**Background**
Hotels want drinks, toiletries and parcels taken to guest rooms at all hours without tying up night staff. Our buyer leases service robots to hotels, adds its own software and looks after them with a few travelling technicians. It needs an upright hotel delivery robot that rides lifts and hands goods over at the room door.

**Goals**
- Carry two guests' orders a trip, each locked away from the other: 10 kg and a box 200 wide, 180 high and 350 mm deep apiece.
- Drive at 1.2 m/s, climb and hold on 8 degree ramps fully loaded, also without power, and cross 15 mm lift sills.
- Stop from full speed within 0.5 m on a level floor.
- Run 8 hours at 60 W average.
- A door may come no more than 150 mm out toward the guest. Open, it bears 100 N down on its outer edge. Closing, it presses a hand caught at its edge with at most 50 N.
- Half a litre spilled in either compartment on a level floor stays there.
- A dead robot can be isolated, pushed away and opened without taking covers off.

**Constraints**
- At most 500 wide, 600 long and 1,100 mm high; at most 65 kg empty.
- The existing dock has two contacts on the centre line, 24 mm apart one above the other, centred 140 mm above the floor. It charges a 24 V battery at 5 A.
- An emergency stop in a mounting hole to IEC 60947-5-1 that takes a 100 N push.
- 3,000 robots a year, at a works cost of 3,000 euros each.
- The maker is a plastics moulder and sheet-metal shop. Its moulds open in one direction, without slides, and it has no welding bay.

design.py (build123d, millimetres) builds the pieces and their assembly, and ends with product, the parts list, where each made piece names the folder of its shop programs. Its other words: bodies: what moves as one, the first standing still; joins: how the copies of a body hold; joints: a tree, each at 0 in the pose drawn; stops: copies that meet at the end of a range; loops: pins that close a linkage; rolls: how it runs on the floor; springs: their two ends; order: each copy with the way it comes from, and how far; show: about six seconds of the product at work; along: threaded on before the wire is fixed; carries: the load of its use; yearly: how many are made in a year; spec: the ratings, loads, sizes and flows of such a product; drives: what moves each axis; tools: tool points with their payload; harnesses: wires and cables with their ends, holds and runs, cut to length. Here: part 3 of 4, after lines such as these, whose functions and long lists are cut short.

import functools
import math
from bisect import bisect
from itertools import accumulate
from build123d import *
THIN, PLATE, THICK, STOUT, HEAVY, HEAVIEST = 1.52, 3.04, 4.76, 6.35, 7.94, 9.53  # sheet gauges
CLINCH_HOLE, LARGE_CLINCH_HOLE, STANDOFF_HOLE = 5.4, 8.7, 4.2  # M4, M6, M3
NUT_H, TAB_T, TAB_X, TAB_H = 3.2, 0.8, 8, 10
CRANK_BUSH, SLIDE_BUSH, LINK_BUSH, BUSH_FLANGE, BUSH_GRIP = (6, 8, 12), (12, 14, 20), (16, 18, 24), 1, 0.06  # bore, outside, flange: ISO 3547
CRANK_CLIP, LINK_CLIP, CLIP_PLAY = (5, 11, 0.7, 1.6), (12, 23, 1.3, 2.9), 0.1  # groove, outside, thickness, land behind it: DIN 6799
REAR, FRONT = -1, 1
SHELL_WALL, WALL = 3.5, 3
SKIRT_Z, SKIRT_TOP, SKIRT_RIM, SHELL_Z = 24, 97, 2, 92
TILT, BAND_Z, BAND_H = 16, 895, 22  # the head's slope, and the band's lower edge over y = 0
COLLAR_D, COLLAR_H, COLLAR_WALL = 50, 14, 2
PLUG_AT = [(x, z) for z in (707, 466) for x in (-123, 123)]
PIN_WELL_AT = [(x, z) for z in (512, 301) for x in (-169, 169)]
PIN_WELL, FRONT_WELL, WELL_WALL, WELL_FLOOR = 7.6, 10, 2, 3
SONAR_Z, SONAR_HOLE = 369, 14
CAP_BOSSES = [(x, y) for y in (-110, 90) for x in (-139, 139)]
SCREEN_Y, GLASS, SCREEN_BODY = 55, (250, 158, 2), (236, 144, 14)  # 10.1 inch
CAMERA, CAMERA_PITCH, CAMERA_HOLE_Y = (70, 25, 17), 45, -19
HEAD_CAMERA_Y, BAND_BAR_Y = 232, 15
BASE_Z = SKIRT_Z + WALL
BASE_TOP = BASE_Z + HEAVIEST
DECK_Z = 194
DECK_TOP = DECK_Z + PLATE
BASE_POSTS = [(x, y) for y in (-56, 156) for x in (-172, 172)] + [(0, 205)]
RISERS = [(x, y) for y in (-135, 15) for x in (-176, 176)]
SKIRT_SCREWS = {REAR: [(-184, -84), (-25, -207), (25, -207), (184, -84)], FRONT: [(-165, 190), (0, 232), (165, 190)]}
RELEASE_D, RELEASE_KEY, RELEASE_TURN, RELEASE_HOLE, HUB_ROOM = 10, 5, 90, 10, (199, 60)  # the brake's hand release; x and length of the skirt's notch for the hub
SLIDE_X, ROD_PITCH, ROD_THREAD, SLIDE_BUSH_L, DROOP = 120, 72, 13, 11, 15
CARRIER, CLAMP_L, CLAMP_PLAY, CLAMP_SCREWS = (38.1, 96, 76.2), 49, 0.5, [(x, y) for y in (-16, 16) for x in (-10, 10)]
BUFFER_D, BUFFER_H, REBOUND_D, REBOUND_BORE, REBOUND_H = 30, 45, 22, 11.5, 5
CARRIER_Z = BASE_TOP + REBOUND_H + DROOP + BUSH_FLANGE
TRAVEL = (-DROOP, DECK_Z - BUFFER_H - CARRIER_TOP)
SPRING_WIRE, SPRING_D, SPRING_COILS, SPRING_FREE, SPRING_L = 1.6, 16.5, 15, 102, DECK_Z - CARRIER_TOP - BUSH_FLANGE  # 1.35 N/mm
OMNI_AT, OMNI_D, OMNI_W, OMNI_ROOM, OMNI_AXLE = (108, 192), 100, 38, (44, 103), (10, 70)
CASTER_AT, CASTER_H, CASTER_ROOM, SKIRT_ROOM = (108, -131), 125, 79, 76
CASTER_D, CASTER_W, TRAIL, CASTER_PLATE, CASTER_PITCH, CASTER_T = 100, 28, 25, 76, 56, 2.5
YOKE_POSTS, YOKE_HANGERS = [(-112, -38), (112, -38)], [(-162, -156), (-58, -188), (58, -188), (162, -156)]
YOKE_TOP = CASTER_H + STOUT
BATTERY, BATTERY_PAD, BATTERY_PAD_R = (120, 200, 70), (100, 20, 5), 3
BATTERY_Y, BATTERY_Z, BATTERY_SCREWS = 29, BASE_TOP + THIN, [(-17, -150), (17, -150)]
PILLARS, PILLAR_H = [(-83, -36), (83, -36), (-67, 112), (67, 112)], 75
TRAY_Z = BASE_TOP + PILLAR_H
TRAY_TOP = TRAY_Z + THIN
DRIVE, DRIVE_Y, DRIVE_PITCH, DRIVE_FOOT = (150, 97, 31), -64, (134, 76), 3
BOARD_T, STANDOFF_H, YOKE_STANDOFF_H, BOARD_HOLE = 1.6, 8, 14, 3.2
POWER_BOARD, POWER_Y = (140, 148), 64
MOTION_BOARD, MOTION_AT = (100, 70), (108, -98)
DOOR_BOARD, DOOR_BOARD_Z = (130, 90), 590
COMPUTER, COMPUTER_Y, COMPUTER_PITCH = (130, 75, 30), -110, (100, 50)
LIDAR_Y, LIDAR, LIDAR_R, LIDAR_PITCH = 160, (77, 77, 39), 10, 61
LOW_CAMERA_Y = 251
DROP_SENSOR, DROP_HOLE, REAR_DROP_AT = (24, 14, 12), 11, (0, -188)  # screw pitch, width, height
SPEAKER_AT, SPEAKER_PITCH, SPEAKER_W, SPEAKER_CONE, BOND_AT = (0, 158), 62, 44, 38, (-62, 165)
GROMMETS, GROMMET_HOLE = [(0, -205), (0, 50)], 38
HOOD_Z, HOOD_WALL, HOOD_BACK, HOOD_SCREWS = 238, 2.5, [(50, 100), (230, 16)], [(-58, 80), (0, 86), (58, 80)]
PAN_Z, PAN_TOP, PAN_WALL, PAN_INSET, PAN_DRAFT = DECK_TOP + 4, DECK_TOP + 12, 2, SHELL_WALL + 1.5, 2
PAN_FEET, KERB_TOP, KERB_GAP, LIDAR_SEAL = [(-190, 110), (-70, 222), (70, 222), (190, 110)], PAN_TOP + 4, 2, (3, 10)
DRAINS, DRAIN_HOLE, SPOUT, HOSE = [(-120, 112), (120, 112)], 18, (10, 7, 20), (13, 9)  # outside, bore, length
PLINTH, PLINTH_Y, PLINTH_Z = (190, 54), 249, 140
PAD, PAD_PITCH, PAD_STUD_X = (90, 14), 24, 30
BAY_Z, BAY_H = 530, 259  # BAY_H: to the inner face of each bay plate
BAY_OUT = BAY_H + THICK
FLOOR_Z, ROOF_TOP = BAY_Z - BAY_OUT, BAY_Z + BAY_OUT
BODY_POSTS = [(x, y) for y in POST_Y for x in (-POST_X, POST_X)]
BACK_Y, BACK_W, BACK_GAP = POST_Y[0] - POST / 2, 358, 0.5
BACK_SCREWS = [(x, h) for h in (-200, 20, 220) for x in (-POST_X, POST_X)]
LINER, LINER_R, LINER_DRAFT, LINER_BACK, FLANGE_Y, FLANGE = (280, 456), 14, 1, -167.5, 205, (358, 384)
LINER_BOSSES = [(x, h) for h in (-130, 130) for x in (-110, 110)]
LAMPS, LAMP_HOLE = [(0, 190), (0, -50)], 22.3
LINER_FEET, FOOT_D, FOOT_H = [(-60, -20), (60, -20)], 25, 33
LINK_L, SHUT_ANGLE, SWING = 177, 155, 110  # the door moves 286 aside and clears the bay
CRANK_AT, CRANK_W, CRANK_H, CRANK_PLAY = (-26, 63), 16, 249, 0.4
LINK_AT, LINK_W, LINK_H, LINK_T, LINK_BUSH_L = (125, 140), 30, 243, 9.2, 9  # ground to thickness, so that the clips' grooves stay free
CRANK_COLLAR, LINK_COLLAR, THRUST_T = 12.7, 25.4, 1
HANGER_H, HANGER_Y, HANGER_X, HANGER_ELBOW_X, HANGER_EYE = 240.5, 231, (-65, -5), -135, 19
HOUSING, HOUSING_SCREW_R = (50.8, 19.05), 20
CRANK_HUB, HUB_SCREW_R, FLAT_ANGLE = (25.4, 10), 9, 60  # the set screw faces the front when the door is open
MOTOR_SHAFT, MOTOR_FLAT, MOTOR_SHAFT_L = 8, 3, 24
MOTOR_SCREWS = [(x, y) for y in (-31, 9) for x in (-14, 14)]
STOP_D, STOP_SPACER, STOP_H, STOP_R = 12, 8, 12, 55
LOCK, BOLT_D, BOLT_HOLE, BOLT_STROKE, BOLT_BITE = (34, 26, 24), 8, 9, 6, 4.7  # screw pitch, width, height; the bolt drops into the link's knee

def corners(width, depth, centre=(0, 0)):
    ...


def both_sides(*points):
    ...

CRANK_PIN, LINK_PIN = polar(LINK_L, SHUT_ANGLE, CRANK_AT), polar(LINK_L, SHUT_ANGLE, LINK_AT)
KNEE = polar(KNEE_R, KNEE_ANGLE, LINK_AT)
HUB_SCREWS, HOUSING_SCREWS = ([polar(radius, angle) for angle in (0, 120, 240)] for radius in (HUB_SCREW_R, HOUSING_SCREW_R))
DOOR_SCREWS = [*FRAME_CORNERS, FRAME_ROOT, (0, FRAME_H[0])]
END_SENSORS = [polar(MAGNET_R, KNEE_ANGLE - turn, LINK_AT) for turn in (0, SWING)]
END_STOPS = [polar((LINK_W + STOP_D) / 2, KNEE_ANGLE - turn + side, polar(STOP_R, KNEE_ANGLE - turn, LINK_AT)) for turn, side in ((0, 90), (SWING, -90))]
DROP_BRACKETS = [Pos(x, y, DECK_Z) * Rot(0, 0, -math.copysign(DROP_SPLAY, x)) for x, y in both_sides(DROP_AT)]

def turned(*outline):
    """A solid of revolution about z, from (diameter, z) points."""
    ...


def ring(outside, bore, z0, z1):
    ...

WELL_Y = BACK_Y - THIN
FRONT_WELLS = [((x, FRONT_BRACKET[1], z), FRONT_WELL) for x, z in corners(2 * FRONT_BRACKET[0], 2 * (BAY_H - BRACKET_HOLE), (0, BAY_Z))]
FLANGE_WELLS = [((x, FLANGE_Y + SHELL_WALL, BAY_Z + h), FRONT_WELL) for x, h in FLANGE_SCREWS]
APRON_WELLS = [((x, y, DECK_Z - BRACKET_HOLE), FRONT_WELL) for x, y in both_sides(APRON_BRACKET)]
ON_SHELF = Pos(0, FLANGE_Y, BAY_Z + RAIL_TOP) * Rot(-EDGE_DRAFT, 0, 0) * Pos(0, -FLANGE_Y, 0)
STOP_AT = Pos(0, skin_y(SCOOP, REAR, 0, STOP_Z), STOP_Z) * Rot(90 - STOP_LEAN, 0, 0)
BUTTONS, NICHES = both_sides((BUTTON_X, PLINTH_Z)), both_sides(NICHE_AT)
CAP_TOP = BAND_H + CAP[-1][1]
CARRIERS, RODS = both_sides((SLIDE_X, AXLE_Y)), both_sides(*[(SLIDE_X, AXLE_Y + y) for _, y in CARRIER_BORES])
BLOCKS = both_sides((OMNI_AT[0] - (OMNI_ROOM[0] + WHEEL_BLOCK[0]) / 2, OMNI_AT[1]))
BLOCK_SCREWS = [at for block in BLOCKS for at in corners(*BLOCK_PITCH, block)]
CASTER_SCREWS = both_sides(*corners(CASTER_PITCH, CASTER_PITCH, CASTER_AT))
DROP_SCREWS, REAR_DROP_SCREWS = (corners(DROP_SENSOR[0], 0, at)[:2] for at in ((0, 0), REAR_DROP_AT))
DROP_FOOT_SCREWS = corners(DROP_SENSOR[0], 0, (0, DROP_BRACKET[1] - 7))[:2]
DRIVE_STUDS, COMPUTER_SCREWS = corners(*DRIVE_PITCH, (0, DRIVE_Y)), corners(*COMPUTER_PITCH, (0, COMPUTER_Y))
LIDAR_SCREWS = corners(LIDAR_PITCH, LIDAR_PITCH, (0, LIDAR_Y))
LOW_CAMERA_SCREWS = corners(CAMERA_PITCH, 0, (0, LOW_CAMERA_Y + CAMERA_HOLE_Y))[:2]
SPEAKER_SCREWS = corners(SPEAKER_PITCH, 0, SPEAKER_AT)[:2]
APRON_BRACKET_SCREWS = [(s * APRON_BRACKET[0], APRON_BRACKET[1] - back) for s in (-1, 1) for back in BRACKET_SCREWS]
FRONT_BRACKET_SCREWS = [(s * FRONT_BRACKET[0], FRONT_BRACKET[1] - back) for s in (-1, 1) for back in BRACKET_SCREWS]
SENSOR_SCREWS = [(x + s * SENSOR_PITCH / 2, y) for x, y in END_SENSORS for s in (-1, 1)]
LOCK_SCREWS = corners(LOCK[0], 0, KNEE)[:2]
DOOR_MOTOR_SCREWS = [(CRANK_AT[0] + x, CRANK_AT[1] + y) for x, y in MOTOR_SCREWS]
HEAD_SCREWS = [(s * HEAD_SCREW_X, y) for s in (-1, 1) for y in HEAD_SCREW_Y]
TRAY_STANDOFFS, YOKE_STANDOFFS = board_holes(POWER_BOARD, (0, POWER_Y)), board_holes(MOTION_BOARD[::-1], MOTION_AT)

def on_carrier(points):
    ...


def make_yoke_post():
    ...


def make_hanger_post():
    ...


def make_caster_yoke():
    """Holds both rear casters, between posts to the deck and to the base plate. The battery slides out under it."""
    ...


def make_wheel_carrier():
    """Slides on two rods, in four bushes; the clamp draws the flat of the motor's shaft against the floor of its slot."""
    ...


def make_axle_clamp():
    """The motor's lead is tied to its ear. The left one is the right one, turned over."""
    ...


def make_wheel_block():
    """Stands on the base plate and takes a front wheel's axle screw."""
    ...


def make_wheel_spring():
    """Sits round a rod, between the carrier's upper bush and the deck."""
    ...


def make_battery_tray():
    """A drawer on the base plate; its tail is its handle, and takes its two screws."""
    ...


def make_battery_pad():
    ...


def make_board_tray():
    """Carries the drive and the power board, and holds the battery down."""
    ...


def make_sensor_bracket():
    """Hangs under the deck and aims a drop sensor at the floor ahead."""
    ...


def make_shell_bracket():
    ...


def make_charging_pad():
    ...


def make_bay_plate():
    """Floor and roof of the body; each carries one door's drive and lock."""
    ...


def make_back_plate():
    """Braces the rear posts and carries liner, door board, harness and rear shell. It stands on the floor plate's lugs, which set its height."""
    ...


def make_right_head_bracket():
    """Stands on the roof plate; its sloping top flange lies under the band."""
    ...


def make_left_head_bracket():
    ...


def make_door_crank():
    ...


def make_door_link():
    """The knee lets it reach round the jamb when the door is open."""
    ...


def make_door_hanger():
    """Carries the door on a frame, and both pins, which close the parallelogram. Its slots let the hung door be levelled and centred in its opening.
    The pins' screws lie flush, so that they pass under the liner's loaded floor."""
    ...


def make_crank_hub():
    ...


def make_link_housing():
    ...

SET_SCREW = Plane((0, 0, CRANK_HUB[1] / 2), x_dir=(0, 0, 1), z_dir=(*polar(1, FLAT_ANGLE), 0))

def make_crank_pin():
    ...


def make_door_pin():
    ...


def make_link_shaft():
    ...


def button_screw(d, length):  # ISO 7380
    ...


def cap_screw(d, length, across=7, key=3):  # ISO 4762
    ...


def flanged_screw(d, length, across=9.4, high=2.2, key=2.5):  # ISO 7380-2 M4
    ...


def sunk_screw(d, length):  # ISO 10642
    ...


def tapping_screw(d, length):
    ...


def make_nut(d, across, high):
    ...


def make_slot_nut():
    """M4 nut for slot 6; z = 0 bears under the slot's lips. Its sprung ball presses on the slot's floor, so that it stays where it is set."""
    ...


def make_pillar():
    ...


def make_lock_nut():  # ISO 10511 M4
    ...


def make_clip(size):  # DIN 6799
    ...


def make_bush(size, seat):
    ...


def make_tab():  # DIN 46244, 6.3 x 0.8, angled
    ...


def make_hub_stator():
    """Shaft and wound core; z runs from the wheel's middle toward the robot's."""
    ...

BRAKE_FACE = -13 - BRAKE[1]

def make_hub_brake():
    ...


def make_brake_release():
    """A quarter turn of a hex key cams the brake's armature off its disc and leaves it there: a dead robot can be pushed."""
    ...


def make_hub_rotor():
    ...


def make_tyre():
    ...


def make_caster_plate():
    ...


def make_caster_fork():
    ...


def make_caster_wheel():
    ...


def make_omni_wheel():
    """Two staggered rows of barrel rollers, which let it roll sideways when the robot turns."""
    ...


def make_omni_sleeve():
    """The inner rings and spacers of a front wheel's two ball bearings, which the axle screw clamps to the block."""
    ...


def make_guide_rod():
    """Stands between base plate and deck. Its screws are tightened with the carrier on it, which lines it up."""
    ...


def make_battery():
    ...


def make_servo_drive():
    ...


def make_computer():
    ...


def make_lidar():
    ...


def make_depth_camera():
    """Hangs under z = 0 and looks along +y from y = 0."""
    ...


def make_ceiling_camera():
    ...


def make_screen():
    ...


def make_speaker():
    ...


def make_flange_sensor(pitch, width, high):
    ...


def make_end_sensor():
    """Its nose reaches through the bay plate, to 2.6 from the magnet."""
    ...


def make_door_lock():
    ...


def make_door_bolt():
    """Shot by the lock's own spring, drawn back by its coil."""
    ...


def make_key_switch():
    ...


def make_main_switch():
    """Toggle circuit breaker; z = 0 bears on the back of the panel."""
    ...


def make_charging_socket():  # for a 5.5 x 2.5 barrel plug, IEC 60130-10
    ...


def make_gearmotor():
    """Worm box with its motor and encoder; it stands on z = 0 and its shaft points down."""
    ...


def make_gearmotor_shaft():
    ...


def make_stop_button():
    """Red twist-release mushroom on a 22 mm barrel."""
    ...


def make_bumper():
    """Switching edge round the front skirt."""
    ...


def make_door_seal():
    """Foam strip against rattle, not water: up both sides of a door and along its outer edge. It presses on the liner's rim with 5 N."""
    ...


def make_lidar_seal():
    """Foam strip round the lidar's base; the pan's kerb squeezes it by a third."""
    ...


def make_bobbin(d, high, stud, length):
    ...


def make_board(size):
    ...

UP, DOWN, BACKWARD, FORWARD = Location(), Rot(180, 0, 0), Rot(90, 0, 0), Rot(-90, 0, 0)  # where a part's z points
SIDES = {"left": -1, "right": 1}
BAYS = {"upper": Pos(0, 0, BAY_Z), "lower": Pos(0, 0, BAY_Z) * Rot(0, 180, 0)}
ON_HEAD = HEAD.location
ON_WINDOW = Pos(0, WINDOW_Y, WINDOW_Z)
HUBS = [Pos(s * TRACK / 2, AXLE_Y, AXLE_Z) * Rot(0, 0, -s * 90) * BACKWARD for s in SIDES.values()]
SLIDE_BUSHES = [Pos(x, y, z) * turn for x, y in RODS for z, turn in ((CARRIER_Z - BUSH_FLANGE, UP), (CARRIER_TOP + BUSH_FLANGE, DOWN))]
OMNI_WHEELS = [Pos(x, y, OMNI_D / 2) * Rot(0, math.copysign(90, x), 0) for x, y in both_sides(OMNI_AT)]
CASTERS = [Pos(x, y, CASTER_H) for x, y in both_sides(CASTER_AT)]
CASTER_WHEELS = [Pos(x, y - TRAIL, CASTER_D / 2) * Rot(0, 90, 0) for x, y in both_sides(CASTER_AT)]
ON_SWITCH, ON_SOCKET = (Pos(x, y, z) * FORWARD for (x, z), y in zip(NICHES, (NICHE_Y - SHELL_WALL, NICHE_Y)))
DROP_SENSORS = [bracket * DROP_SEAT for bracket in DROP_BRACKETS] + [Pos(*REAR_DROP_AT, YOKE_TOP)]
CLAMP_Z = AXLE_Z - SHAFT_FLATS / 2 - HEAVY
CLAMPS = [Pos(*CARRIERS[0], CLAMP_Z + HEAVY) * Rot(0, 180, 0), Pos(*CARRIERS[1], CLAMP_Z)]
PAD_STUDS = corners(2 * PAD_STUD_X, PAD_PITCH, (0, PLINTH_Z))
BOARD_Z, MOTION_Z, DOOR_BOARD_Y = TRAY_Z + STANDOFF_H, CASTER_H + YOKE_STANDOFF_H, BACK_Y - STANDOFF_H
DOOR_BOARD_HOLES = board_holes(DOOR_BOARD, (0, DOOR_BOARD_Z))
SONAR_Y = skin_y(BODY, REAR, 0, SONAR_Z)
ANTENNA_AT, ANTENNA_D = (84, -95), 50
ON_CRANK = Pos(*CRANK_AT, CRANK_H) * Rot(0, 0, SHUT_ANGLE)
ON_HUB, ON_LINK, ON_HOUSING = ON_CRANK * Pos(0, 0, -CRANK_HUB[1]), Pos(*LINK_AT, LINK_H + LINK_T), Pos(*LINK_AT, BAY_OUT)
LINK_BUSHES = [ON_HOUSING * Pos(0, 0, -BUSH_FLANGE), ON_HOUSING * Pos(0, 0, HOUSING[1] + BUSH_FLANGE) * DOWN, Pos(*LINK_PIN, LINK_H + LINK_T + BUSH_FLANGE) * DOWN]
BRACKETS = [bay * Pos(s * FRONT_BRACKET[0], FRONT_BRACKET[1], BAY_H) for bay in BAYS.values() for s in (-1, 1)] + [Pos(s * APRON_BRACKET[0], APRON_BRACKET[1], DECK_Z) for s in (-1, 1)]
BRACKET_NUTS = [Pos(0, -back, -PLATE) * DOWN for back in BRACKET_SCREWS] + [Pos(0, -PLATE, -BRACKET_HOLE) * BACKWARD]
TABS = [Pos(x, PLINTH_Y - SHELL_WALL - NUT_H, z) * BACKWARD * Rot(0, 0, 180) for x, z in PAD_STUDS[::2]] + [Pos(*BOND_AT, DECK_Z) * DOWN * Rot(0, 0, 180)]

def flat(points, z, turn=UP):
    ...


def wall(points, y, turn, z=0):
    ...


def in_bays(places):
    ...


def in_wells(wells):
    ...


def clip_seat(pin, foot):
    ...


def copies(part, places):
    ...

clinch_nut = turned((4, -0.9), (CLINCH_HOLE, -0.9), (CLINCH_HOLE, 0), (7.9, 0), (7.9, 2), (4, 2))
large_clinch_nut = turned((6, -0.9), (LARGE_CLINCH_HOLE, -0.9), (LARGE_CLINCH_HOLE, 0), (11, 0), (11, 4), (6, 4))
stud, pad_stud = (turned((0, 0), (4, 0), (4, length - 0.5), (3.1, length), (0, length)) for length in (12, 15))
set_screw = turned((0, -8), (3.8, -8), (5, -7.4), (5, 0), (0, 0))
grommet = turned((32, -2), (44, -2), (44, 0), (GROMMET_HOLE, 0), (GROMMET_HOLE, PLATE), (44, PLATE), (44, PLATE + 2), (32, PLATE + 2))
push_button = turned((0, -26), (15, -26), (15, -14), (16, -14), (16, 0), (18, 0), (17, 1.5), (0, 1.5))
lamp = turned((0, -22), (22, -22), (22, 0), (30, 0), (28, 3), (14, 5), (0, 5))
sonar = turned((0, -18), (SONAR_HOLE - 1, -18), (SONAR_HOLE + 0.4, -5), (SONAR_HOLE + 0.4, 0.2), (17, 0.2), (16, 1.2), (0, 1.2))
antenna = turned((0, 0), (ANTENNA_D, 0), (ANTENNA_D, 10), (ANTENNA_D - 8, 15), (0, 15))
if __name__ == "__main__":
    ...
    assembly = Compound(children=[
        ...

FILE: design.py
        *copies(make_yoke_post(), flat(YOKE_POSTS, BASE_TOP)),  # Yoke post
        *copies(make_hanger_post(), flat(YOKE_HANGERS, YOKE_TOP)),  # Hanger post
        Pos(0, 0, CASTER_H) * make_caster_yoke(),  # Caster yoke-1
        *copies(make_wheel_carrier(), flat(CARRIERS, CARRIER_Z)),  # Wheel carrier
        *copies(make_axle_clamp(), CLAMPS),  # Axle clamp
        *copies(make_wheel_spring(), flat(RODS, DECK_Z - SPRING_L)),  # Wheel spring
        *copies(make_wheel_block(), flat(BLOCKS, BASE_TOP)),  # Wheel block
        Pos(0, BATTERY_Y, BASE_TOP) * make_battery_tray(),  # Battery tray-1
        *copies(make_battery_pad(), flat([(0, y) for _, y in PILLARS[::2]], BATTERY_Z + BATTERY[2])),  # Battery pad
        Pos(0, 0, TRAY_Z) * make_board_tray(),  # Board tray-1
        *copies(make_sensor_bracket(), DROP_BRACKETS),  # Sensor bracket
        *copies(make_shell_bracket(), BRACKETS),  # Shell bracket
        *copies(make_charging_pad(), wall([(0, -PAD_PITCH / 2), (0, PAD_PITCH / 2)], PLINTH_Y, FORWARD, PLINTH_Z)),  # Charging pad
        *copies(make_bay_plate(), in_bays([Pos(0, 0, BAY_H)])),  # Bay plate
        Pos(0, BACK_Y, BAY_Z) * BACKWARD * make_back_plate(),  # Back plate-1
        Location() * make_left_head_bracket(),  # Left head bracket-1
        Location() * make_right_head_bracket(),  # Right head bracket-1
        *copies(make_door_crank(), in_bays([ON_CRANK])),  # Door crank
        *copies(make_crank_hub(), in_bays([ON_HUB])),  # Crank hub
        *copies(make_door_link(), in_bays([Pos(*LINK_AT, LINK_H)])),  # Door link
        *copies(make_link_shaft(), in_bays([ON_LINK])),  # Link shaft
        *copies(make_link_housing(), in_bays([ON_HOUSING])),  # Link housing
        *copies(make_door_hanger(), BAYS.values()),  # Door hanger
        *copies(make_door_pin(), in_bays([Pos(*LINK_PIN, HANGER_H)])),  # Door pin
        *copies(make_crank_pin(), in_bays([Pos(*CRANK_PIN, HANGER_H)])),  # Crank pin
        Pos(0, POWER_Y, BOARD_Z) * make_board(POWER_BOARD),  # Power board-1
        Pos(*MOTION_AT, MOTION_Z) * Rot(0, 0, 90) * make_board(MOTION_BOARD),  # Motion board-1
        Pos(0, DOOR_BOARD_Y, DOOR_BOARD_Z) * BACKWARD * make_board(DOOR_BOARD),  # Door board-1
        *copies(make_hub_stator(), HUBS),  # Hub stator
        *copies(make_hub_brake(), HUBS),  # Hub brake
        *copies(make_brake_release(), HUBS),  # Brake release
        *copies(make_hub_rotor(), HUBS),  # Hub rotor
        *copies(make_tyre(), HUBS),  # Tyre
        *copies(make_caster_plate(), CASTERS),  # Rear caster plate
        *copies(make_caster_fork(), CASTERS),  # Rear caster fork
        *copies(make_caster_wheel(), CASTER_WHEELS),  # Rear caster wheel
        *copies(make_omni_wheel(), OMNI_WHEELS),  # Front wheel
        *copies(make_omni_sleeve(), OMNI_WHEELS),  # Front wheel sleeve
        *copies(make_guide_rod(), flat(RODS, BASE_TOP)),  # Guide rod
        *copies(make_bush(SLIDE_BUSH, SLIDE_BUSH_L), SLIDE_BUSHES),  # Slide bush
        *copies(ring(REBOUND_D, REBOUND_BORE, 0, REBOUND_H), flat(RODS, BASE_TOP)),  # Rebound washer
        *copies(make_bobbin(BUFFER_D, BUFFER_H, 6, 10), flat(CARRIERS, DECK_Z, DOWN)),  # Buffer
        Pos(0, BATTERY_Y, BATTERY_Z) * make_battery(),  # Battery-1
        Pos(0, DRIVE_Y, TRAY_TOP) * make_servo_drive(),  # Servo drive-1
        Pos(0, COMPUTER_Y, DECK_TOP) * make_computer(),  # Computer-1
        Pos(0, LIDAR_Y, DECK_TOP) * make_lidar(),  # Lidar-1
        *copies(make_depth_camera(), [Pos(0, LOW_CAMERA_Y, DECK_Z), ON_HEAD * Pos(0, HEAD_CAMERA_Y, BAND_H - WALL)]),  # Depth camera
        ON_WINDOW * Pos(0, 0, -WALL) * make_ceiling_camera(),  # Ceiling camera-1
        ON_HEAD * Pos(0, SCREEN_Y, CAP_TOP - GLASS[2]) * make_screen(),  # Touchscreen-1
        Pos(*SPEAKER_AT, BASE_TOP) * DOWN * make_speaker(),  # Speaker-1
        Pos(*ANTENNA_AT, ROOF_TOP) * antenna,  # Antenna-1
        *copies(make_flange_sensor(*DROP_SENSOR), DROP_SENSORS),  # Drop sensor
        *copies(make_end_sensor(), in_bays(flat(END_SENSORS, BAY_OUT))),  # End sensor
        Location() * make_bumper(),  # Bumper-1
        Pos(0, SONAR_Y, SONAR_Z) * BACKWARD * sonar,  # Ultrasonic sensor-1
        STOP_AT * Pos(0, 0, COLLAR_WALL) * make_stop_button(),  # Stop button-1
        STOP_AT * Pos(0, 0, -SHELL_WALL) * DOWN * make_nut(22, 27, 5),  # Stop button nut-1
        *copies(push_button, wall(BUTTONS[:1], PLINTH_Y, FORWARD)),  # Push button
        *copies(make_key_switch(), wall(BUTTONS[1:], PLINTH_Y, FORWARD)),  # Key switch
        *copies(make_nut(16, 19, 3), wall(BUTTONS, PLINTH_Y - SHELL_WALL, BACKWARD)),  # Push button nut
        ON_SWITCH * make_main_switch(),  # Main switch-1
        ON_SOCKET * make_charging_socket(),  # Charging socket-1
        *copies(make_nut(12, 14, 3), [ON_SWITCH * Pos(0, 0, SHELL_WALL), ON_SOCKET * Pos(0, 0, -SHELL_WALL) * DOWN]),  # Niche nut
        *copies(lamp, wall(LAMPS, LINER_BACK + SHELL_WALL, FORWARD, BAY_Z)),  # Bay lamp
        *copies(make_nut(22, 27, 5), wall(LAMPS, LINER_BACK, BACKWARD, BAY_Z)),  # Lamp nut
        *copies(make_gearmotor(), in_bays([Pos(*CRANK_AT, BAY_OUT)])),  # Door motor
        *copies(make_gearmotor_shaft(), in_bays([Pos(*CRANK_AT, BAY_OUT) * Rot(0, 0, SHUT_ANGLE + FLAT_ANGLE)])),  # Door motor shaft
        *copies(make_door_lock(), in_bays([Pos(*KNEE, BAY_OUT)])),  # Door lock
        *copies(make_door_bolt(), in_bays([Pos(*KNEE, BAY_OUT)])),  # Door bolt
        *copies(turned((0, 0), (6, 0), (6, 3), (0, 3)), in_bays(flat(END_SENSORS[:1], LINK_H + LINK_T, DOWN))),  # Magnet
        *copies(ring(STOP_SPACER, 4.3, 0, STOP_H), in_bays(flat(END_STOPS, BAY_H - STOP_H))),  # Stop spacer
        *copies(ring(STOP_D, STOP_SPACER - 0.3, 0, STOP_H - 2), in_bays(flat(END_STOPS, BAY_H - STOP_H + 0.5))),  # Door stop
        *copies(make_bobbin(FOOT_D, FOOT_H, 6, 10), flat(LINER_FEET, BAY_Z - BAY_H)),  # Liner foot
        *copies(make_door_seal(), BAYS.values()),  # Door seal
        Pos(0, LIDAR_Y, KERB_TOP) * make_lidar_seal(),  # Lidar seal-1
        *copies(ring(*HOSE, SKIRT_Z, DECK_TOP), flat(DRAINS, 0)),  # Drain hose
        *copies(make_bush(CRANK_BUSH, PLATE), in_bays([Pos(*CRANK_PIN, CRANK_H - BUSH_FLANGE)])),  # Crank bush
        *copies(make_bush(LINK_BUSH, LINK_BUSH_L), in_bays(LINK_BUSHES)),  # Link bush
        *copies(ring(LINK_BUSH[2], LINK_BUSH[0] + 0.1, 0, THRUST_T), in_bays([Pos(*LINK_PIN, LINK_H - THRUST_T)])),  # Thrust washer
        *copies(make_clip(CRANK_CLIP), in_bays([clip_seat("crank", Pos(*CRANK_PIN, HANGER_H))])),  # Crank clip
        *copies(make_clip(LINK_CLIP), in_bays([clip_seat("shaft", ON_LINK), clip_seat("door", Pos(*LINK_PIN, HANGER_H))])),  # Link clip
        *copies(grommet, flat(GROMMETS, DECK_Z)),  # Grommet
        *copies(make_pillar(), flat(PILLARS, BASE_TOP)),  # Pillar
        *copies(ring(STANDOFF_HOLE, 3, 0, STANDOFF_H), flat(TRAY_STANDOFFS, TRAY_Z) + wall(DOOR_BOARD_HOLES, BACK_Y, BACKWARD)),  # Standoff
        *copies(ring(STANDOFF_HOLE, 3, 0, YOKE_STANDOFF_H), flat(YOKE_STANDOFFS, CASTER_H)),  # Yoke standoff
        *copies(stud, flat(DRIVE_STUDS, TRAY_Z) + flat([BOND_AT], DECK_TOP, DOWN)),  # Stud
        *copies(pad_stud, wall(PAD_STUDS, PLINTH_Y + THIN, BACKWARD)),  # Pad stud
        *copies(make_nut(4, 7, NUT_H), wall(PAD_STUDS, PLINTH_Y - SHELL_WALL, BACKWARD)),  # Pad nut
        *copies(make_tab(), TABS),  # Terminal tab
        *copies(make_lock_nut(), flat(DRIVE_STUDS, TRAY_TOP + DRIVE_FOOT) + [tab * Pos(0, 0, TAB_T) for tab in TABS]),  # Nut
        *copies(clinch_nut, [bracket * seat for bracket in BRACKETS for seat in BRACKET_NUTS]),  # Bracket nut
        *copies(clinch_nut, in_bays(flat(END_STOPS, BAY_OUT))),  # Stop nut
        *copies(large_clinch_nut, flat(LINER_FEET, FLOOR_Z, DOWN)),  # Foot nut
        *copies(large_clinch_nut, flat(CARRIERS, DECK_TOP)),  # Buffer nut
        *copies(clinch_nut, wall(PLUG_AT + PIN_WELL_AT, BACK_Y, FORWARD) + flat(HEAD_SCREWS, ROOF_TOP + THIN) + flat(HOOD_SCREWS, DECK_Z, DOWN)),  # Clinch nut
        *copies(make_slot_nut(), wall(BACK_SCREWS, BACK_Y + 1.8, BACKWARD, BAY_Z)),  # Slot nut

        *copies(button_screw(4, 6), wall(BACK_SCREWS, WELL_Y, BACKWARD, BAY_Z)),  # Back screw
        *copies(button_screw(5, 20), flat(BASE_POSTS + YOKE_POSTS, BASE_Z, DOWN)),  # Base screw
        *copies(button_screw(5, 16), flat(BASE_POSTS, DECK_TOP)),  # Base post screw
        *copies(button_screw(5, 16), flat(RISERS, DECK_Z, DOWN) + flat(RISERS, BAY_Z - BAY_H)),  # Riser screw
        *copies(button_screw(5, 16), in_bays(flat(BODY_POSTS, BAY_OUT))),  # Body post screw
        *copies(button_screw(5, 16), flat(YOKE_POSTS, YOKE_TOP)),  # Yoke screw
        *copies(button_screw(5, 16), flat(YOKE_HANGERS, CASTER_H, DOWN) + flat(YOKE_HANGERS, DECK_TOP)),  # Hanger screw
        *copies(button_screw(6, 20), flat(RODS, BASE_Z, DOWN)),  # Rod screw
        *copies(button_screw(6, 12), flat(RODS, DECK_TOP)),  # Deck screw
        *copies(button_screw(5, 20), flat(both_sides(*on_carrier(CLAMP_SCREWS)), CLAMP_Z, DOWN)),  # Clamp screw
        *copies(button_screw(6, 20), flat(BLOCK_SCREWS, BASE_Z, DOWN)),  # Block screw
        *copies(cap_screw(*OMNI_AXLE, 16, 8), [wheel * Pos(0, 0, OMNI_ROOM[0] / 2) for wheel in OMNI_WHEELS]),  # Axle screw
        *copies(button_screw(6, 10), flat(CASTER_SCREWS, CASTER_H - CASTER_T, DOWN)),  # Caster screw
        *copies(button_screw(4, 8), flat(BATTERY_SCREWS, BATTERY_Z)),  # Battery tray screw
        *copies(button_screw(4, 8), flat(PILLARS, TRAY_TOP)),  # Board tray screw
        *copies(flanged_screw(4, 8), flat(SKIRT_SCREWS[REAR] + SKIRT_SCREWS[FRONT], BASE_TOP + WALL)),  # Skirt screw
        *copies(button_screw(4, 10), in_bays(flat(FRONT_BRACKET_SCREWS, BAY_OUT)) + flat(APRON_BRACKET_SCREWS, DECK_TOP)),  # Bracket screw
        *copies(button_screw(4, 10), in_bays(flat(DOOR_MOTOR_SCREWS, BAY_H, DOWN))),  # Motor screw
        *copies(button_screw(3, 8), in_bays([ON_CRANK * p for p in flat(HUB_SCREWS, PLATE)])),  # Crank screw
        *copies(set_screw, in_bays([ON_HUB * SET_SCREW.offset(MOTOR_FLAT + 8).location])),  # Set screw
        *copies(button_screw(4, 16), in_bays([ON_HOUSING * p for p in flat(HOUSING_SCREWS, -THICK, DOWN)])),  # Housing screw
        *copies(button_screw(6, 20), in_bays(flat([LINK_AT], LINK_H, DOWN))),  # Link screw
        *copies(sunk_screw(6, 12), in_bays(flat([LINK_PIN], HANGER_H - THICK + 0.1, DOWN))),  # Door pin screw
        *copies(sunk_screw(4, 10), in_bays(flat([CRANK_PIN], HANGER_H - THICK + 0.1, DOWN))),  # Crank pin screw
        *copies(button_screw(4, 20), in_bays(flat(END_STOPS, BAY_H - STOP_H, DOWN))),  # Stop screw
        *copies(flanged_screw(4, 20), flat(HOOD_SCREWS, PAN_TOP + HOOD_WALL)),  # Hood screw
        *copies(button_screw(4, 10), flat(HEAD_SCREWS, BAY_Z + BAY_H, DOWN)),  # Head screw
        *copies(cap_screw(4, 8), wall(PIN_WELL_AT, WELL_Y - WELL_FLOOR, BACKWARD)),  # Shell screw
        *copies(flanged_screw(4, 8), wall(PLUG_AT, WELL_Y - WELL_FLOOR, BACKWARD) + in_wells(FRONT_WELLS + APRON_WELLS)),  # Panel screw
        *copies(button_screw(3, 6), flat(TRAY_STANDOFFS, BOARD_Z + BOARD_T) + flat(YOKE_STANDOFFS, MOTION_Z + BOARD_T)),  # Board screw
        *copies(button_screw(3, 6), wall(DOOR_BOARD_HOLES, DOOR_BOARD_Y - BOARD_T, BACKWARD)),  # Board screw
        *copies(button_screw(3, 8), flat(COMPUTER_SCREWS, DECK_Z, DOWN)),  # Computer screw
        *copies(button_screw(3, 8), in_bays(flat(SENSOR_SCREWS + LOCK_SCREWS, BAY_OUT + 3)) + flat(REAR_DROP_SCREWS, YOKE_TOP + 3)),  # Sensor screw
        *copies(button_screw(3, 6), [sensor * p for sensor in DROP_SENSORS[:2] for p in flat(DROP_SCREWS, 3)]),  # Drop sensor screw
        *copies(button_screw(3, 6), [bracket * p for bracket in DROP_BRACKETS for p in flat(DROP_FOOT_SCREWS, PLATE)]),  # Drop sensor screw
        *copies(button_screw(3, 8), flat(LIDAR_SCREWS, DECK_Z, DOWN)),  # Lidar screw
        *copies(button_screw(3, 16), flat(SPEAKER_SCREWS, BASE_Z, DOWN)),  # Speaker screw
        *copies(button_screw(3, 8), flat(LOW_CAMERA_SCREWS, DECK_TOP)),  # Camera screw
        *copies(button_screw(3, 8), [ON_HEAD * Pos(s * CAMERA_PITCH / 2, HEAD_CAMERA_Y + CAMERA_HOLE_Y, BAND_H) for s in (-1, 1)]),  # Camera screw
        *copies(tapping_screw(4.2, 16), [ON_HEAD * p for p in flat(CAP_BOSSES, BAND_H - WALL - THIN, DOWN)]),  # Cap screw
        *copies(tapping_screw(4.2, 13), in_wells(FLANGE_WELLS)),  # Flange screw
        *copies(tapping_screw(4.2, 13), wall(LINER_BOSSES, WELL_Y, BACKWARD, BAY_Z)),  # Liner screw
        *copies(tapping_screw(3.5, 13), in_bays(wall(DOOR_SCREWS, HANGER_Y, BACKWARD))),  # Door screw
    ])


# ======== The product
def each(name, first, last):
    return [f"{name}-{k}" for k in range(first, last + 1)]


def share(name, k, count):
    """The copies that belong to the k-th of several like groups."""
    return each(name, (k - 1) * count + 1, k * count)


def caster(k):
    return [f"Rear caster {part}-{k}" for part in ("plate", "fork", "wheel")]


def point(place, x=0, y=0, z=0):
    return list((place * Pos(x, y, z)).position)


def way(place, x=0, y=0, z=0):
    return list((place * Pos(x, y, z)).position - place.position)


def thread(male, d, pitch, z0, z1, points=((0, 0),)):
    return [{"male": male, "d": d, "pitch": pitch, "from": [x, y, z0], "to": [x, y, z1]} for x, y in points]


def unit(name, finish, grams, material=None, threads=None):
    return {"bought": name, "finish": finish, "grams": grams, **({"material": material} if material else {}), **({"threads": threads} if threads else {})}


def put(names, direction=None, travel=30):
    return {"put": [names] if isinstance(names, str) else names, **({"from": direction, "travel": travel} if direction else {})}


STEEL, GALVANISED, PROFILE, BAR, LIGHT_PLATE = "mild steel S235", "galvanised steel DX51D", "aluminium 6063-T6", "aluminium 6061-T6", "aluminium 5052-H32"
WHITE, GLOSS_WHITE, DARK = "#f2f0ea plastic", "#f2f0ea paint", "#1f2124 plastic"
MADE = [
    (("Rear shell", "Front shell", "Apron"), "ABS", GLOSS_WHITE), (("Liner", "Shelf"), "ABS", WHITE), (("Cap", "Door"), "PC-ABS", GLOSS_WHITE),
    (("Rear skirt", "Front skirt", "Lidar hood", "Drip pan"), "ABS", DARK), (("Band",), "ABS", "#a3a2aa paint"), (("Screw plug",), "TPE", "#dcd8d0 plastic"),
    (("Spill tray",), "PP", "light grey plastic"), (("Stop collar",), "PC", "#b8482c plastic"), (("Top window",), "acrylic", "#303034 plastic"),
    (("Base plate", "Deck", "Caster yoke"), STEEL, "black paint"), (("Bay plate",), LIGHT_PLATE, "aluminium"),
    (("Axle clamp", "Sensor bracket", "Shell bracket", "Door crank", "Door link", "Door hanger"), STEEL, "zinc steel"),
    (("Battery tray", "Board tray", "Back plate", "Left head bracket", "Right head bracket"), GALVANISED, "zinc steel"),
    (("Base post", "Yoke post", "Hanger post", "Riser", "Body post"), PROFILE, "aluminium"), (("Wheel carrier", "Wheel block", "Link housing"), BAR, "aluminium"),
    (("Door pin", "Crank pin", "Link shaft", "Crank hub"), "stainless steel 303", "stainless steel"), (("Wheel spring",), "spring steel", "zinc steel"),
    (("Battery pad",), "foam", "black rubber"), (("Charging pad",), "brass C260", "nickel"),
    (("Power board", "Motion board", "Door board"), "FR4", "green plastic"),
]
STANDARD = {  # machine screws are class 10.9 with a nylon locking patch; no liquid locker is used, as it cracks ABS
    "ISO7380 M3x6": ("Board screw", "Drop sensor screw"), "ISO7380 M3x8": ("Lidar screw", "Camera screw", "Crank screw", "Computer screw", "Sensor screw"), "ISO7380 M3x16": ("Speaker screw",),
    "ISO7380 M4x6": ("Back screw",), "ISO7380 M4x8": ("Board tray screw", "Battery tray screw"), "ISO7380 M4x10": ("Bracket screw", "Motor screw", "Head screw"),
    "ISO7380 M4x16": ("Housing screw",), "ISO7380 M4x20": ("Stop screw",),
    "ISO7380 M5x16": ("Base post screw", "Yoke screw", "Hanger screw", "Riser screw", "Body post screw"), "ISO7380 M5x20": ("Clamp screw", "Base screw"),
    "ISO7380 M6x10": ("Caster screw",), "ISO7380 M6x12": ("Deck screw",), "ISO7380 M6x20": ("Rod screw", "Block screw", "Link screw"), "ISO4762 M10x70": ("Axle screw",),
    "ISO4762 M4x8": ("Shell screw",),  # in the narrow wells: 0.25 N m
    "ISO10642 M4x10": ("Crank pin screw",), "ISO10642 M6x12": ("Door pin screw",), "ISO4026 M5x8": ("Set screw",),
    "TAPPING 4.2x16": ("Cap screw",), "TAPPING 4.2x13": ("Flange screw", "Liner screw"), "TAPPING 3.5x13": ("Door screw",),
    "ISO10511 M4": ("Nut",), "ISO4032 M4": ("Pad nut",), "CLINCH M4": ("Clinch nut", "Bracket nut", "Stop nut"), "CLINCH M6": ("Foot nut", "Buffer nut"),
    "STUD M4x12": ("Stud",), "STUD M4x15": ("Pad stud",), "STANDOFF M3x8": ("Standoff",), "STANDOFF M3x14": ("Yoke standoff",),
    "DIN6799 5": ("Crank clip",), "DIN6799 12": ("Link clip",), "MAGNET 6x3": ("Magnet",),
}
HUB_MOTOR = "6.5 inch brushless hub servo motor 24 V 160 W, 8 N m, with spring-applied 8 N m brake and its latching hand release, sealed bearings, Hall sensors and 1400-line encoder"
REAR_CASTER = f"swivel caster {CASTER_D} mm, polyurethane wheel, ball race, 800 N"
OMNI_WHEEL = f"double-row omni wheel {OMNI_D} x {OMNI_W}, polyurethane rollers, two ball bearings, 600 N"
GEARMOTOR = "DC gear motor 24 V 5 W, self-locking worm 500:1, 10 rpm, 1.5 N m, with 6 N m overload clutch and open-collector Hall encoder"
SOLENOID = "solenoid bolt actuator 24 V 5 W, 100% duty, 8 mm bolt, 6 mm stroke, 4 N, locked by its spring without power"
PANEL_SCREW = unit("flanged button head screw M4 x 8, ISO 7380-2, nylon patch", "blackened steel", 1.5, "steel", thread(True, 4, 0.7, 0, -8))  # 0.5 N m: 11 MPa on the ABS
BOUGHT = {
    "Hub stator": unit(HUB_MOTOR, "steel", 1600, "steel"), "Hub brake": unit(HUB_MOTOR, "steel", 280, "steel"), "Brake release": unit(HUB_MOTOR, "steel", 7, "steel"),
    "Hub rotor": unit(HUB_MOTOR, "aluminium", 1200, "aluminium"), "Tyre": unit(HUB_MOTOR, "black rubber", 400, "TPU"),
    "Rear caster plate": unit(REAR_CASTER, "zinc steel", 180, "steel"), "Rear caster fork": unit(REAR_CASTER, "zinc steel", 130, "steel"),
    "Rear caster wheel": unit(REAR_CASTER, "dark grey plastic", 240, "PA6"),
    "Front wheel": unit(OMNI_WHEEL, "dark grey plastic", 360, "PA6"), "Front wheel sleeve": unit(OMNI_WHEEL, "steel", 45, "steel"),
    "Guide rod": unit("hardened, ground and chromed linear shaft 12 g6, cut to length, both ends tapped M6", "chrome", 133, "hardened shaft steel",
                      thread(False, 6, 1, 0, ROD_THREAD) + thread(False, 6, 1, DECK_Z - BASE_TOP, DECK_Z - BASE_TOP - ROD_THREAD)),
    "Panel screw": PANEL_SCREW, "Skirt screw": PANEL_SCREW,
    "Hood screw": unit("flanged button head screw M4 x 20, ISO 7380-2, nylon patch", "blackened steel", 2.4, "steel", thread(True, 4, 0.7, 0, -20)),
    "Battery": unit("lithium-ion battery pack 7S8P 24 V 25.6 Ah, 40 A peak, with protection, balancing, thermistor and a gauge that reports by CAN", "blue plastic", 3600),
    "Servo drive": unit("two-channel servo drive 24 V, 2 x 15 A, 30 A peak, CAN, with a logic supply of its own and a stop input that shorts the windings", "black paint", 450),
    "Computer": unit("fanless computer 12 V 15 W with 4G, Wi-Fi and audio amplifier", "aluminium", 450, threads=thread(False, 3, 0.5, 0, 7, corners(*COMPUTER_PITCH))),
    "Lidar": unit("2D lidar sensor 12 V 3 W, 30 m, Ethernet", "black plastic", 190, threads=thread(False, 3, 0.5, 0, 7, corners(LIDAR_PITCH, LIDAR_PITCH))),
    "Depth camera": unit("USB depth camera 5 V 2 W", "black plastic", 60, threads=thread(False, 3, 0.5, 0, -7, corners(CAMERA_PITCH, 0, (0, CAMERA_HOLE_Y))[:2])),
    "Ceiling camera": unit("USB infrared camera module 5 V 1 W, self-adhesive", "black plastic", 12),
    "Touchscreen": unit("10.1 inch touch display 1920 x 1080, USB-C, 5 V 6 W, cover glass with foam tape", "#101216 plastic", 520),
    "Speaker": unit("sealed boxed loudspeaker 4 ohm 3 W, with grille", "black plastic", 60, threads=thread(False, 3, 0.5, 0, -8, corners(SPEAKER_PITCH, 0)[:2])),
    "Antenna": unit("self-adhesive puck antenna, 4G and Wi-Fi", "black plastic", 45),
    "Drop sensor": unit("infrared time-of-flight drop sensor 5 V, 1 m, open-collector output", "black plastic", 6), "End sensor": unit("flange-mount Hall sensor 5 V, open-collector output", "black plastic", 3),
    "Bumper": unit("self-adhesive safety edge 26 x 25, 3 mm to switch, with 8k2 end resistor", "black rubber", 250, "rubber EPDM"),
    "Ultrasonic sensor": unit("ultrasonic sensor 5 V, potted in a press-in rubber sleeve for a 14 mm hole", "#dcd8d0 plastic", 8, "silicone rubber"),
    "Stop button": unit("emergency stop switch 22 mm, 2 NC, 24 V 3 A, twist release", "#b01e1e plastic", 40, threads=thread(True, 22, 1, 0, -16)),
    "Stop button nut": unit("panel nut M22x1", "black plastic", 3, threads=thread(False, 22, 1, 0, 5)),
    "Push button": unit("momentary push button switch 16 mm, 24 V 2 A", "stainless steel", 16, threads=thread(True, 16, 1, 0, -14)),
    "Key switch": unit("key switch 16 mm, 24 V 2 A, key free only when off", "stainless steel", 24, threads=thread(True, 16, 1, 0, -14)),
    "Push button nut": unit("panel nut M16x1", "nickel", 3, threads=thread(False, 16, 1, 0, 3)),
    "Main switch": unit("toggle switch and circuit breaker 30 A 80 V DC, M12 bush, 6.3 mm tabs", "black plastic", 60, threads=thread(True, 12, 1, 0, 10)),
    "Charging socket": unit("panel barrel socket 5.5 x 2.5, 36 V 5 A, M12 bush", "nickel", 12, threads=thread(True, 12, 1, 0, -12)),
    "Niche nut": unit("panel nut M12x1", "nickel", 1.3, threads=thread(False, 12, 1, 0, 3)),
    "Bay lamp": unit("LED panel lamp 22 mm, 24 V 0.5 W", "white plastic", 14, threads=thread(True, 22, 1, 0, -22)),
    "Lamp nut": unit("panel nut M22x1", "black plastic", 3, threads=thread(False, 22, 1, 0, 5)),
    "Door motor": unit(GEARMOTOR, "zinc steel", 260, threads=thread(False, 4, 0.7, 0, 8, MOTOR_SCREWS)),
    "Door motor shaft": unit(GEARMOTOR, "steel", 15, "steel"),
    "Door lock": unit(SOLENOID, "zinc steel", 95), "Door bolt": unit(SOLENOID, "steel", 17, "steel"),
    "Slide bush": unit("steel-backed PTFE flanged bush 12 x 14 x 12", "steel", 5, "steel"),
    "Link bush": unit("steel-backed PTFE flanged bush 16 x 18 x 10", "steel", 6, "steel"),
    "Crank bush": unit("steel-backed PTFE flanged bush 6 x 8 x 4", "steel", 1, "steel"),
    "Thrust washer": unit("polymer thrust washer 16 x 24 x 1", "dark grey plastic", 0.4, "acetal (POM)"),
    "Buffer": unit("rubber buffer 30 x 45 with M6 stud", "black rubber", 45, "rubber NR", thread(True, 6, 1, 0, -10)),
    "Rebound washer": unit("rubber washer 11.5 x 22 x 5", "black rubber", 1.5, "rubber NR"),
    "Drain hose": unit("silicone hose 9 x 13", "light grey rubber", 14, "silicone rubber"),
    "Lidar seal": unit("self-adhesive closed-cell EPDM foam strip 10 x 3", "black rubber", 1.2, "foam"),
    "Door stop": unit("rubber sleeve 12 x 7.7 x 10", "black rubber", 0.6, "rubber NR"),
    "Stop spacer": unit("steel spacer 8 x 4.3 x 12", "zinc steel", 3, "steel"),
    "Terminal tab": unit("angled blade terminal 6.3 x 0.8 with M4 eye", "brass", 0.8, "brass"),
    "Liner foot": unit("rubber buffer 25 x 33 with M6 stud", "black rubber", 26, "rubber NR", thread(True, 6, 1, 0, -10)),
    "Door seal": unit("self-adhesive open-cell polyurethane foam strip 3 x 3, 2.5 kPa", "grey rubber", 0.3, "foam"),
    "Grommet": unit("grommet for a 38 mm hole in 3 mm plate", "black rubber", 5, "rubber EPDM"),
    "Pillar": unit("hexagon spacer M4 x 75, male and female", "zinc steel", 24, "steel", thread(True, 4, 0.7, 0, -6) + thread(False, 4, 0.7, PILLAR_H, PILLAR_H - 10)),
    "Slot nut": unit("self-holding T-slot nut M4 for slot 6, with spring ball", "zinc steel", 3.5, "steel", thread(False, 4, 0.7, 1.2, -3.7)),
}
pieces = {name: {"folder": name.lower().replace(" ", "_"), "material": material, "finish": finish} for names, material, finish in MADE for name in names}
pieces |= {name: {"bought": size} for size, names in STANDARD.items() for name in names} | BOUGHT
pieces["Shell screw"]["finish"] = "blackened steel"

ABOVE, BELOW, BEHIND, AHEAD = [0, 0, 1], [0, 0, -1], [0, -1, 0], [0, 1, 0]
bodies, joints, stops, loops, drives, wheels, springs, groups = {"chassis": ["Base plate-1"]}, [], [], [], [], [], [], []
joins = [
    *[[name, host, "press"] for names, host in (
        (each("Screw plug", 1, 4) + ["Ultrasonic sensor-1"], "Rear shell-1"), (each("Standoff", 1, 6) + each("Stud", 1, 4), "Board tray-1"),
        (each("Yoke standoff", 1, 4), "Caster yoke-1"), (each("Standoff", 7, 10) + each("Clinch nut", 1, 8), "Back plate-1"), (each("Clinch nut", 9, 10), "Left head bracket-1"),
        (each("Clinch nut", 11, 12), "Right head bracket-1"), (each("Clinch nut", 13, 15) + each("Buffer nut", 1, 2) + ["Stud-5"], "Deck-1"), (each("Foot nut", 1, 2), "Bay plate-2"),
        (each("Pad stud", 1, 2), "Charging pad-1"), (each("Pad stud", 3, 4), "Charging pad-2"), (each("Drain hose", 1, 2), "Drip pan-1")) for name in names],
    *[[washer, rod, "press"] for washer, rod in zip(each("Rebound washer", 1, 4), each("Guide rod", 1, 4))],
    *[[name, "Cap-1", "glue"] for name in ("Top window-1", "Touchscreen-1", "Ceiling camera-1")],
    *[[name, "Battery-1", "glue"] for name in each("Battery pad", 1, 2)],
    ["Antenna-1", "Bay plate-1", "glue"], ["Bumper-1", "Front skirt-1", "glue"], ["Lidar seal-1", "Lidar-1", "glue"], ["Spill tray-1", "Liner-1", "rests"],
]

for k, (side, s) in enumerate(SIDES.items(), 1):
    carrier, wheel, release, suspension, front = (f"{side} {part}" for part in ("carrier", "wheel", "brake release", "suspension", "front wheel"))
    swivel, roller, bushes = f"{side} rear caster swivel", f"{side} rear caster wheel", share("Slide bush", k, 4)
    bodies[carrier] = [f"{name}-{k}" for name in ("Wheel carrier", "Axle clamp", "Hub stator", "Hub brake")] + bushes + share("Clamp screw", k, 4)
    bodies |= {wheel: [f"Hub rotor-{k}", f"Tyre-{k}"], release: [f"Brake release-{k}"], front: [f"Front wheel-{k}"], swivel: [f"Rear caster fork-{k}"], roller: [f"Rear caster wheel-{k}"]}
    joins += [[bush, f"Wheel carrier-{k}", "press"] for bush in bushes]
    joints += [{"name": suspension, "type": "slide", "on": "chassis", "moves": carrier, "at": [*CARRIERS[k - 1], CARRIER_Z + CARRIER[2] / 2], "axis": ABOVE, "range": list(TRAVEL),
                "holds_by": "load"},  # the floor under its wheel sets it
               {"name": wheel, "type": "hinge", "on": carrier, "moves": wheel, "at": point(HUBS[k - 1]), "axis": [-1, 0, 0]},
               {"name": release, "type": "hinge", "on": carrier, "moves": release, "at": point(HUBS[k - 1], z=BRAKE_FACE + 2), "axis": way(HUBS[k - 1], z=1), "range": [0, RELEASE_TURN],
                "holds_by": [f"Brake release-{k}", f"Hub brake-{k}"]},
               {"name": front, "type": "hinge", "on": "chassis", "moves": front, "at": point(OMNI_WHEELS[k - 1]), "axis": [-1, 0, 0]},
               {"name": swivel, "type": "hinge", "on": "chassis", "moves": swivel, "at": point(CASTERS[k - 1], z=-10), "axis": ABOVE},
               {"name": roller, "type": "hinge", "on": swivel, "moves": roller, "at": point(CASTER_WHEELS[k - 1]), "axis": [-1, 0, 0]}]
    stops += [{"joint": suspension, "at": TRAVEL[0], "between": [bushes[0], share("Rebound washer", k, 2)[0]]},
              {"joint": suspension, "at": TRAVEL[1], "between": [f"Wheel carrier-{k}", f"Buffer-{k}"]},
              *[{"joint": release, "at": at, "between": [f"Brake release-{k}", f"Hub brake-{k}"]} for at in (0, RELEASE_TURN)]]
    springs += [{"copy": spring, "from": [carrier, [*rod, DECK_Z - SPRING_L]], "to": ["chassis", [*rod, DECK_Z]]} for spring, rod in zip(share("Wheel spring", k, 2), RODS[2 * k - 2:])]
    drives.append({"joint": wheel, "by": [f"Hub stator-{k}", f"Hub rotor-{k}"], "rated": 8, "peak": 15, "speed": 1200, "brake": True})  # the controller keeps to 1.2 m/s, 0.9 down ramps, 0.3 in reverse, and ramps its stops
    wheels += [[wheel, f"Tyre-{k}"], [front, f"Front wheel-{k}"], [roller, f"Rear caster wheel-{k}"]]
    groups += [
        {"group": carrier, "steps": [
            put(f"Wheel carrier-{k}"), put(bushes[::2], BELOW), put(bushes[1::2], ABOVE),
            put([f"{name}-{k}" for name in ("Hub stator", "Hub brake", "Brake release", "Hub rotor", "Tyre")], [s, 0, 0], 60),
            put(f"Axle clamp-{k}", BELOW, 90), put(share("Clamp screw", k, 4), BELOW, 90)]},
        {"group": front, "steps": [put(f"Wheel block-{k}"), put([f"Front wheel-{k}", f"Front wheel sleeve-{k}"], [s, 0, 0]), put(f"Axle screw-{k}", [s, 0, 0], 80)]},
        {"group": f"{side} drop sensor", "steps": [
            put(f"Sensor bracket-{k}"), put(f"Drop sensor-{k}", way(DROP_SENSORS[k - 1], z=1)), put(share("Drop sensor screw", k, 2), way(DROP_SENSORS[k - 1], z=1))]}]

for k, place in enumerate(BRACKETS, 1):
    nuts = share("Bracket nut", k, 3)
    joins += [[nut, f"Shell bracket-{k}", "press"] for nut in nuts]
    groups.append({"group": f"bracket {k}", "steps": [put(f"Shell bracket-{k}"), put(nuts[:2], way(place, z=-1)), put(nuts[2], BEHIND, 40)]})

for k, (bay, place) in enumerate(BAYS.items(), 1):
    crank, link, door, bolt = f"{bay} crank", f"{bay} link", f"{bay} door", f"{bay} bolt"
    outward, inward, sideways = way(place, z=1), way(place, z=-1), way(place, x=-1)
    bushes, clips, spacers, sleeves = share("Link bush", k, 3), share("Link clip", k, 2), share("Stop spacer", k, 2), share("Door stop", k, 2)
    bodies[crank] = [f"Door crank-{k}", f"Crank hub-{k}", f"Door motor shaft-{k}", f"Set screw-{k}", f"Crank bush-{k}", *share("Crank screw", k, 3)]
    bodies[link] = [f"Door link-{k}", f"Link shaft-{k}", f"Link screw-{k}", f"Magnet-{k}", bushes[2], clips[0]]
    bodies[door] = [f"{name}-{k}" for name in ("Door", "Door seal", "Door hanger", "Door pin", "Crank pin", "Door pin screw", "Crank pin screw", "Thrust washer", "Crank clip")]
    bodies[door] += [clips[1], *share("Door screw", k, len(DOOR_SCREWS))]
    bodies[bolt] = [f"Door bolt-{k}"]
    joins += [[f"Crank bush-{k}", f"Door crank-{k}", "press"], [bushes[2], f"Door link-{k}", "press"], *[[bush, f"Link housing-{k}", "press"] for bush in bushes[:2]],
              *[[sleeve, spacer, "press"] for sleeve, spacer in zip(sleeves, spacers)], *[[nut, f"Bay plate-{k}", "press"] for nut in share("Stop nut", k, 2)],
              [f"Magnet-{k}", f"Door link-{k}", "glue"], [f"Door seal-{k}", f"Door-{k}", "glue"]]
    joints += [{"name": door, "type": "hinge", "on": "chassis", "moves": crank, "at": point(place, *CRANK_AT, BAY_H), "axis": inward, "range": [0, SWING], "after": {bolt: BOLT_STROKE}},
               {"name": bolt, "type": "slide", "on": "chassis", "moves": bolt, "at": point(place, *KNEE, BAY_OUT + LOCK[2] / 3), "axis": outward, "range": [0, BOLT_STROKE]},
               {"name": link, "type": "hinge", "on": "chassis", "moves": link, "at": point(place * ON_HOUSING, z=HOUSING[1] / 2), "axis": inward},
               {"name": f"{bay} door pivot", "type": "hinge", "on": link, "moves": door, "at": point(place, *LINK_PIN, LINK_H + LINK_T / 2), "axis": outward}]
    loops.append({"between": [crank, door], "at": point(place, *CRANK_PIN, CRANK_H), "axis": ABOVE})
    stops += [{"joint": door, "at": at, "between": [f"Door link-{k}", sleeve]} for at, sleeve in zip((0, SWING), sleeves)]
    stops += [{"joint": bolt, "at": at, "between": [f"Door bolt-{k}", f"Door lock-{k}"]} for at in (0, BOLT_STROKE)]
    drives += [{"joint": door, "by": [f"Door motor-{k}", f"Door motor shaft-{k}"], "rated": 1.5, "peak": 2, "speed": 60},
               {"joint": bolt, "by": [f"Door lock-{k}", f"Door bolt-{k}"], "rated": 4, "peak": 4, "speed": 100}]  # held back until the door is shut again
    groups += [
        {"group": crank, "steps": [put(f"Door crank-{k}"), put([f"Crank bush-{k}", f"Crank hub-{k}"], inward), put(share("Crank screw", k, 3), outward)]},
        {"group": link, "steps": [put(f"Door link-{k}"), put([bushes[2], f"Magnet-{k}", f"Link shaft-{k}"], outward), put(f"Link screw-{k}", inward)]},
        {"group": f"{bay} housing", "steps": [put(f"Link housing-{k}"), put(bushes[0], inward), put(bushes[1], outward)]},
        {"group": f"{bay} hanger", "steps": [put(f"Door hanger-{k}"), put([f"Door pin-{k}", f"Crank pin-{k}"], outward),
                                             put([f"Door pin screw-{k}", f"Crank pin screw-{k}"], inward, 80), put(f"Thrust washer-{k}", outward)]},
        {"group": door, "steps": [put(f"Door-{k}"), put(f"Door seal-{k}", BEHIND), put(f"@{bay} hanger", BEHIND), put(share("Door screw", k, len(DOOR_SCREWS)), BEHIND, 70)]},
        {"group": f"{bay} plate", "steps": [
            put(f"Bay plate-{k}"), put(share("Stop nut", k, 2), outward),
            *([put(each("Foot nut", 1, 2), outward), put(each("Liner foot", 1, 2), inward)] if bay == "lower" else []),
            put([f"Door motor-{k}", f"Door motor shaft-{k}"], outward), put(f"@{bay} housing", outward), put(share("Motor screw", k, 4) + share("Housing screw", k, 3), inward),
            put(share("End sensor", k, 2), outward), put([f"Door lock-{k}", f"Door bolt-{k}"], outward, 45), put(share("Sensor screw", k, 6), outward),
            put(spacers, inward), put(share("Stop screw", k, 2), inward), put(sleeves, inward),
            put(f"@bracket {2 * k - 1}", inward), put(f"@bracket {2 * k}", inward), put(share("Bracket screw", k, 4), outward),
            put(f"@{link}", inward, 60), put(clips[0], sideways, 20), put(f"@{crank}", inward), put(f"Set screw-{k}", way(place * ON_HUB * SET_SCREW.location, z=1)),
            put(f"@{door}", inward, 50), put([clips[1], f"Crank clip-{k}"], sideways, 20)]}]

OVER_HEAD, UNDER_HEAD = way(ON_HEAD, z=1), way(ON_HEAD, z=-1)
order = [
    *groups,
    {"group": "battery", "steps": [put("Battery tray-1"), put("Battery-1", ABOVE), put(each("Battery pad", 1, 2), ABOVE)]},
    {"group": "electronics", "steps": [
        put("Board tray-1"), put(each("Standoff", 1, 6) + each("Stud", 1, 4), BELOW), put("Servo drive-1", ABOVE), put(each("Nut", 1, 4), ABOVE, 40)]},
    {"group": "yoke", "steps": [
        put("Caster yoke-1"), put(each("Yoke standoff", 1, 4) + each("Yoke post", 1, 2), BELOW), put(each("Yoke screw", 1, 2) + ["Drop sensor-3"], ABOVE),
        put(each("Sensor screw", 13, 14) + each("Hanger post", 1, 4), ABOVE), put(each("Hanger screw", 1, 4), BELOW, 110),
        *[put(caster(k), BELOW, 100) for k in (1, 2)], put(each("Caster screw", 1, 8), BELOW, 135), put("Motion board-1", ABOVE, 70), put(each("Board screw", 7, 10), ABOVE, 70)]},
    {"group": "deck", "steps": [
        put("Deck-1"), put(each("Clinch nut", 13, 15), BELOW), put(["Stud-5", *each("Buffer nut", 1, 2), *each("Grommet", 1, 2)], ABOVE),
        put("Terminal tab-3", BELOW), put("Nut-7", BELOW), put([*each("Riser", 1, 4), "Lidar-1", "Computer-1"], ABOVE),
        put(each("Riser screw", 1, 4) + each("Lidar screw", 1, 4) + each("Computer screw", 1, 4), BELOW), put("Depth camera-1", BELOW), put("Lidar seal-1", ABOVE, 40),
        *[put(f"@{group}", BELOW, 70) for group in ("bracket 5", "bracket 6", "left drop sensor", "right drop sensor")],
        put(each("Camera screw", 1, 2) + each("Bracket screw", 9, 12) + each("Drop sensor screw", 5, 8), ABOVE, 90),
        put(each("Buffer", 1, 2), BELOW)]},
    {"group": "drip pan", "steps": [put("Drip pan-1"), put(each("Drain hose", 1, 2), BELOW)]},
    {"group": "back plate", "steps": [
        put("Back plate-1"), put(each("Clinch nut", 1, 8) + each("Standoff", 7, 10), AHEAD), put("Door board-1", BEHIND), put(each("Board screw", 11, 14), BEHIND)]},
    {"group": "liner", "steps": [put("Liner-1"), put(each("Bay lamp", 1, 2), AHEAD, 450), put(each("Lamp nut", 1, 2), BEHIND),
                                 put("Shelf-1", way(ON_SHELF, y=1), 430), {"put": ["Spill tray-1"], "path": [[0, 0, 10], [0, 430, 0]]}]},
    *[{"group": f"{side} post", "steps": [put(f"Body post-{k + 1}"), put(each("Slot nut", 1, 6)[k::2], ABOVE, 480)]} for k, side in enumerate(SIDES)],
    {"group": "cargo body", "steps": [
        put("@lower plate"), {"put": ["@liner"], "path": [[0, 0, 3], [0, -40, 0], [0, 0, 300]]},
        *[put(f"@{side} post", [s, 0, 0], 60) for side, s in SIDES.items()], put(each("Body post screw", 5, 6), BELOW, 50),
        put("@back plate", BEHIND), put(each("Back screw", 1, 6) + each("Liner screw", 1, 4), BEHIND, 40),
        *[put(f"Body post-{k}", [s, 0, 0], 60) for k, s in enumerate(SIDES.values(), 3)], put(each("Body post screw", 7, 8), BELOW, 50),
        {"put": ["@upper plate"], "path": [[0, 0, 3], [0, 40, 0], [0, 0, 300]]}, put(each("Body post screw", 1, 4), ABOVE, 50)]},
    {"group": "band", "steps": [put("Band-1"), put("Depth camera-2", UNDER_HEAD), put(each("Camera screw", 3, 4), OVER_HEAD)]},
    *[{"group": f"{side} head bracket", "steps": [put(f"{side.title()} head bracket-1"), put(share("Clinch nut", k, 2), ABOVE, 160)]} for k, side in enumerate(SIDES, 5)],
    {"group": "head", "steps": [
        put("Cap-1"), put("Touchscreen-1", OVER_HEAD), put("Top window-1", ABOVE), put("Ceiling camera-1", BELOW, 60), put("@band", UNDER_HEAD),
        put("@left head bracket", UNDER_HEAD), put("@right head bracket", UNDER_HEAD), put(each("Cap screw", 1, 4), UNDER_HEAD)]},
    *[{"group": f"pad {k}", "steps": [put(f"Charging pad-{k}"), put(share("Pad stud", k, 2), AHEAD)]} for k in (1, 2)],
    {"group": "apron", "steps": [
        put("Apron-1"), put("@pad 1", AHEAD), put("@pad 2", AHEAD), put(["Push button-1", "Key switch-1"], AHEAD), put(each("Pad nut", 1, 4) + each("Push button nut", 1, 2), BEHIND),
        put(each("Terminal tab", 1, 2), BEHIND), put(each("Nut", 5, 6), BEHIND),
        put("Main switch-1", BEHIND, 40), put(["Charging socket-1", "Niche nut-1"], AHEAD, 60), put("Niche nut-2", BEHIND)]},
    {"group": "front skirt", "steps": [put("Front skirt-1"), put("Bumper-1", AHEAD, 160)]},
    {"group": "rear shell", "steps": [
        put("Rear shell-1"), put("Ultrasonic sensor-1", BEHIND), put("Stop collar-1", way(STOP_AT, z=1)), put("Stop button-1", way(STOP_AT, z=1), 60),
        put("Stop button nut-1", way(STOP_AT, z=-1), 45)]},
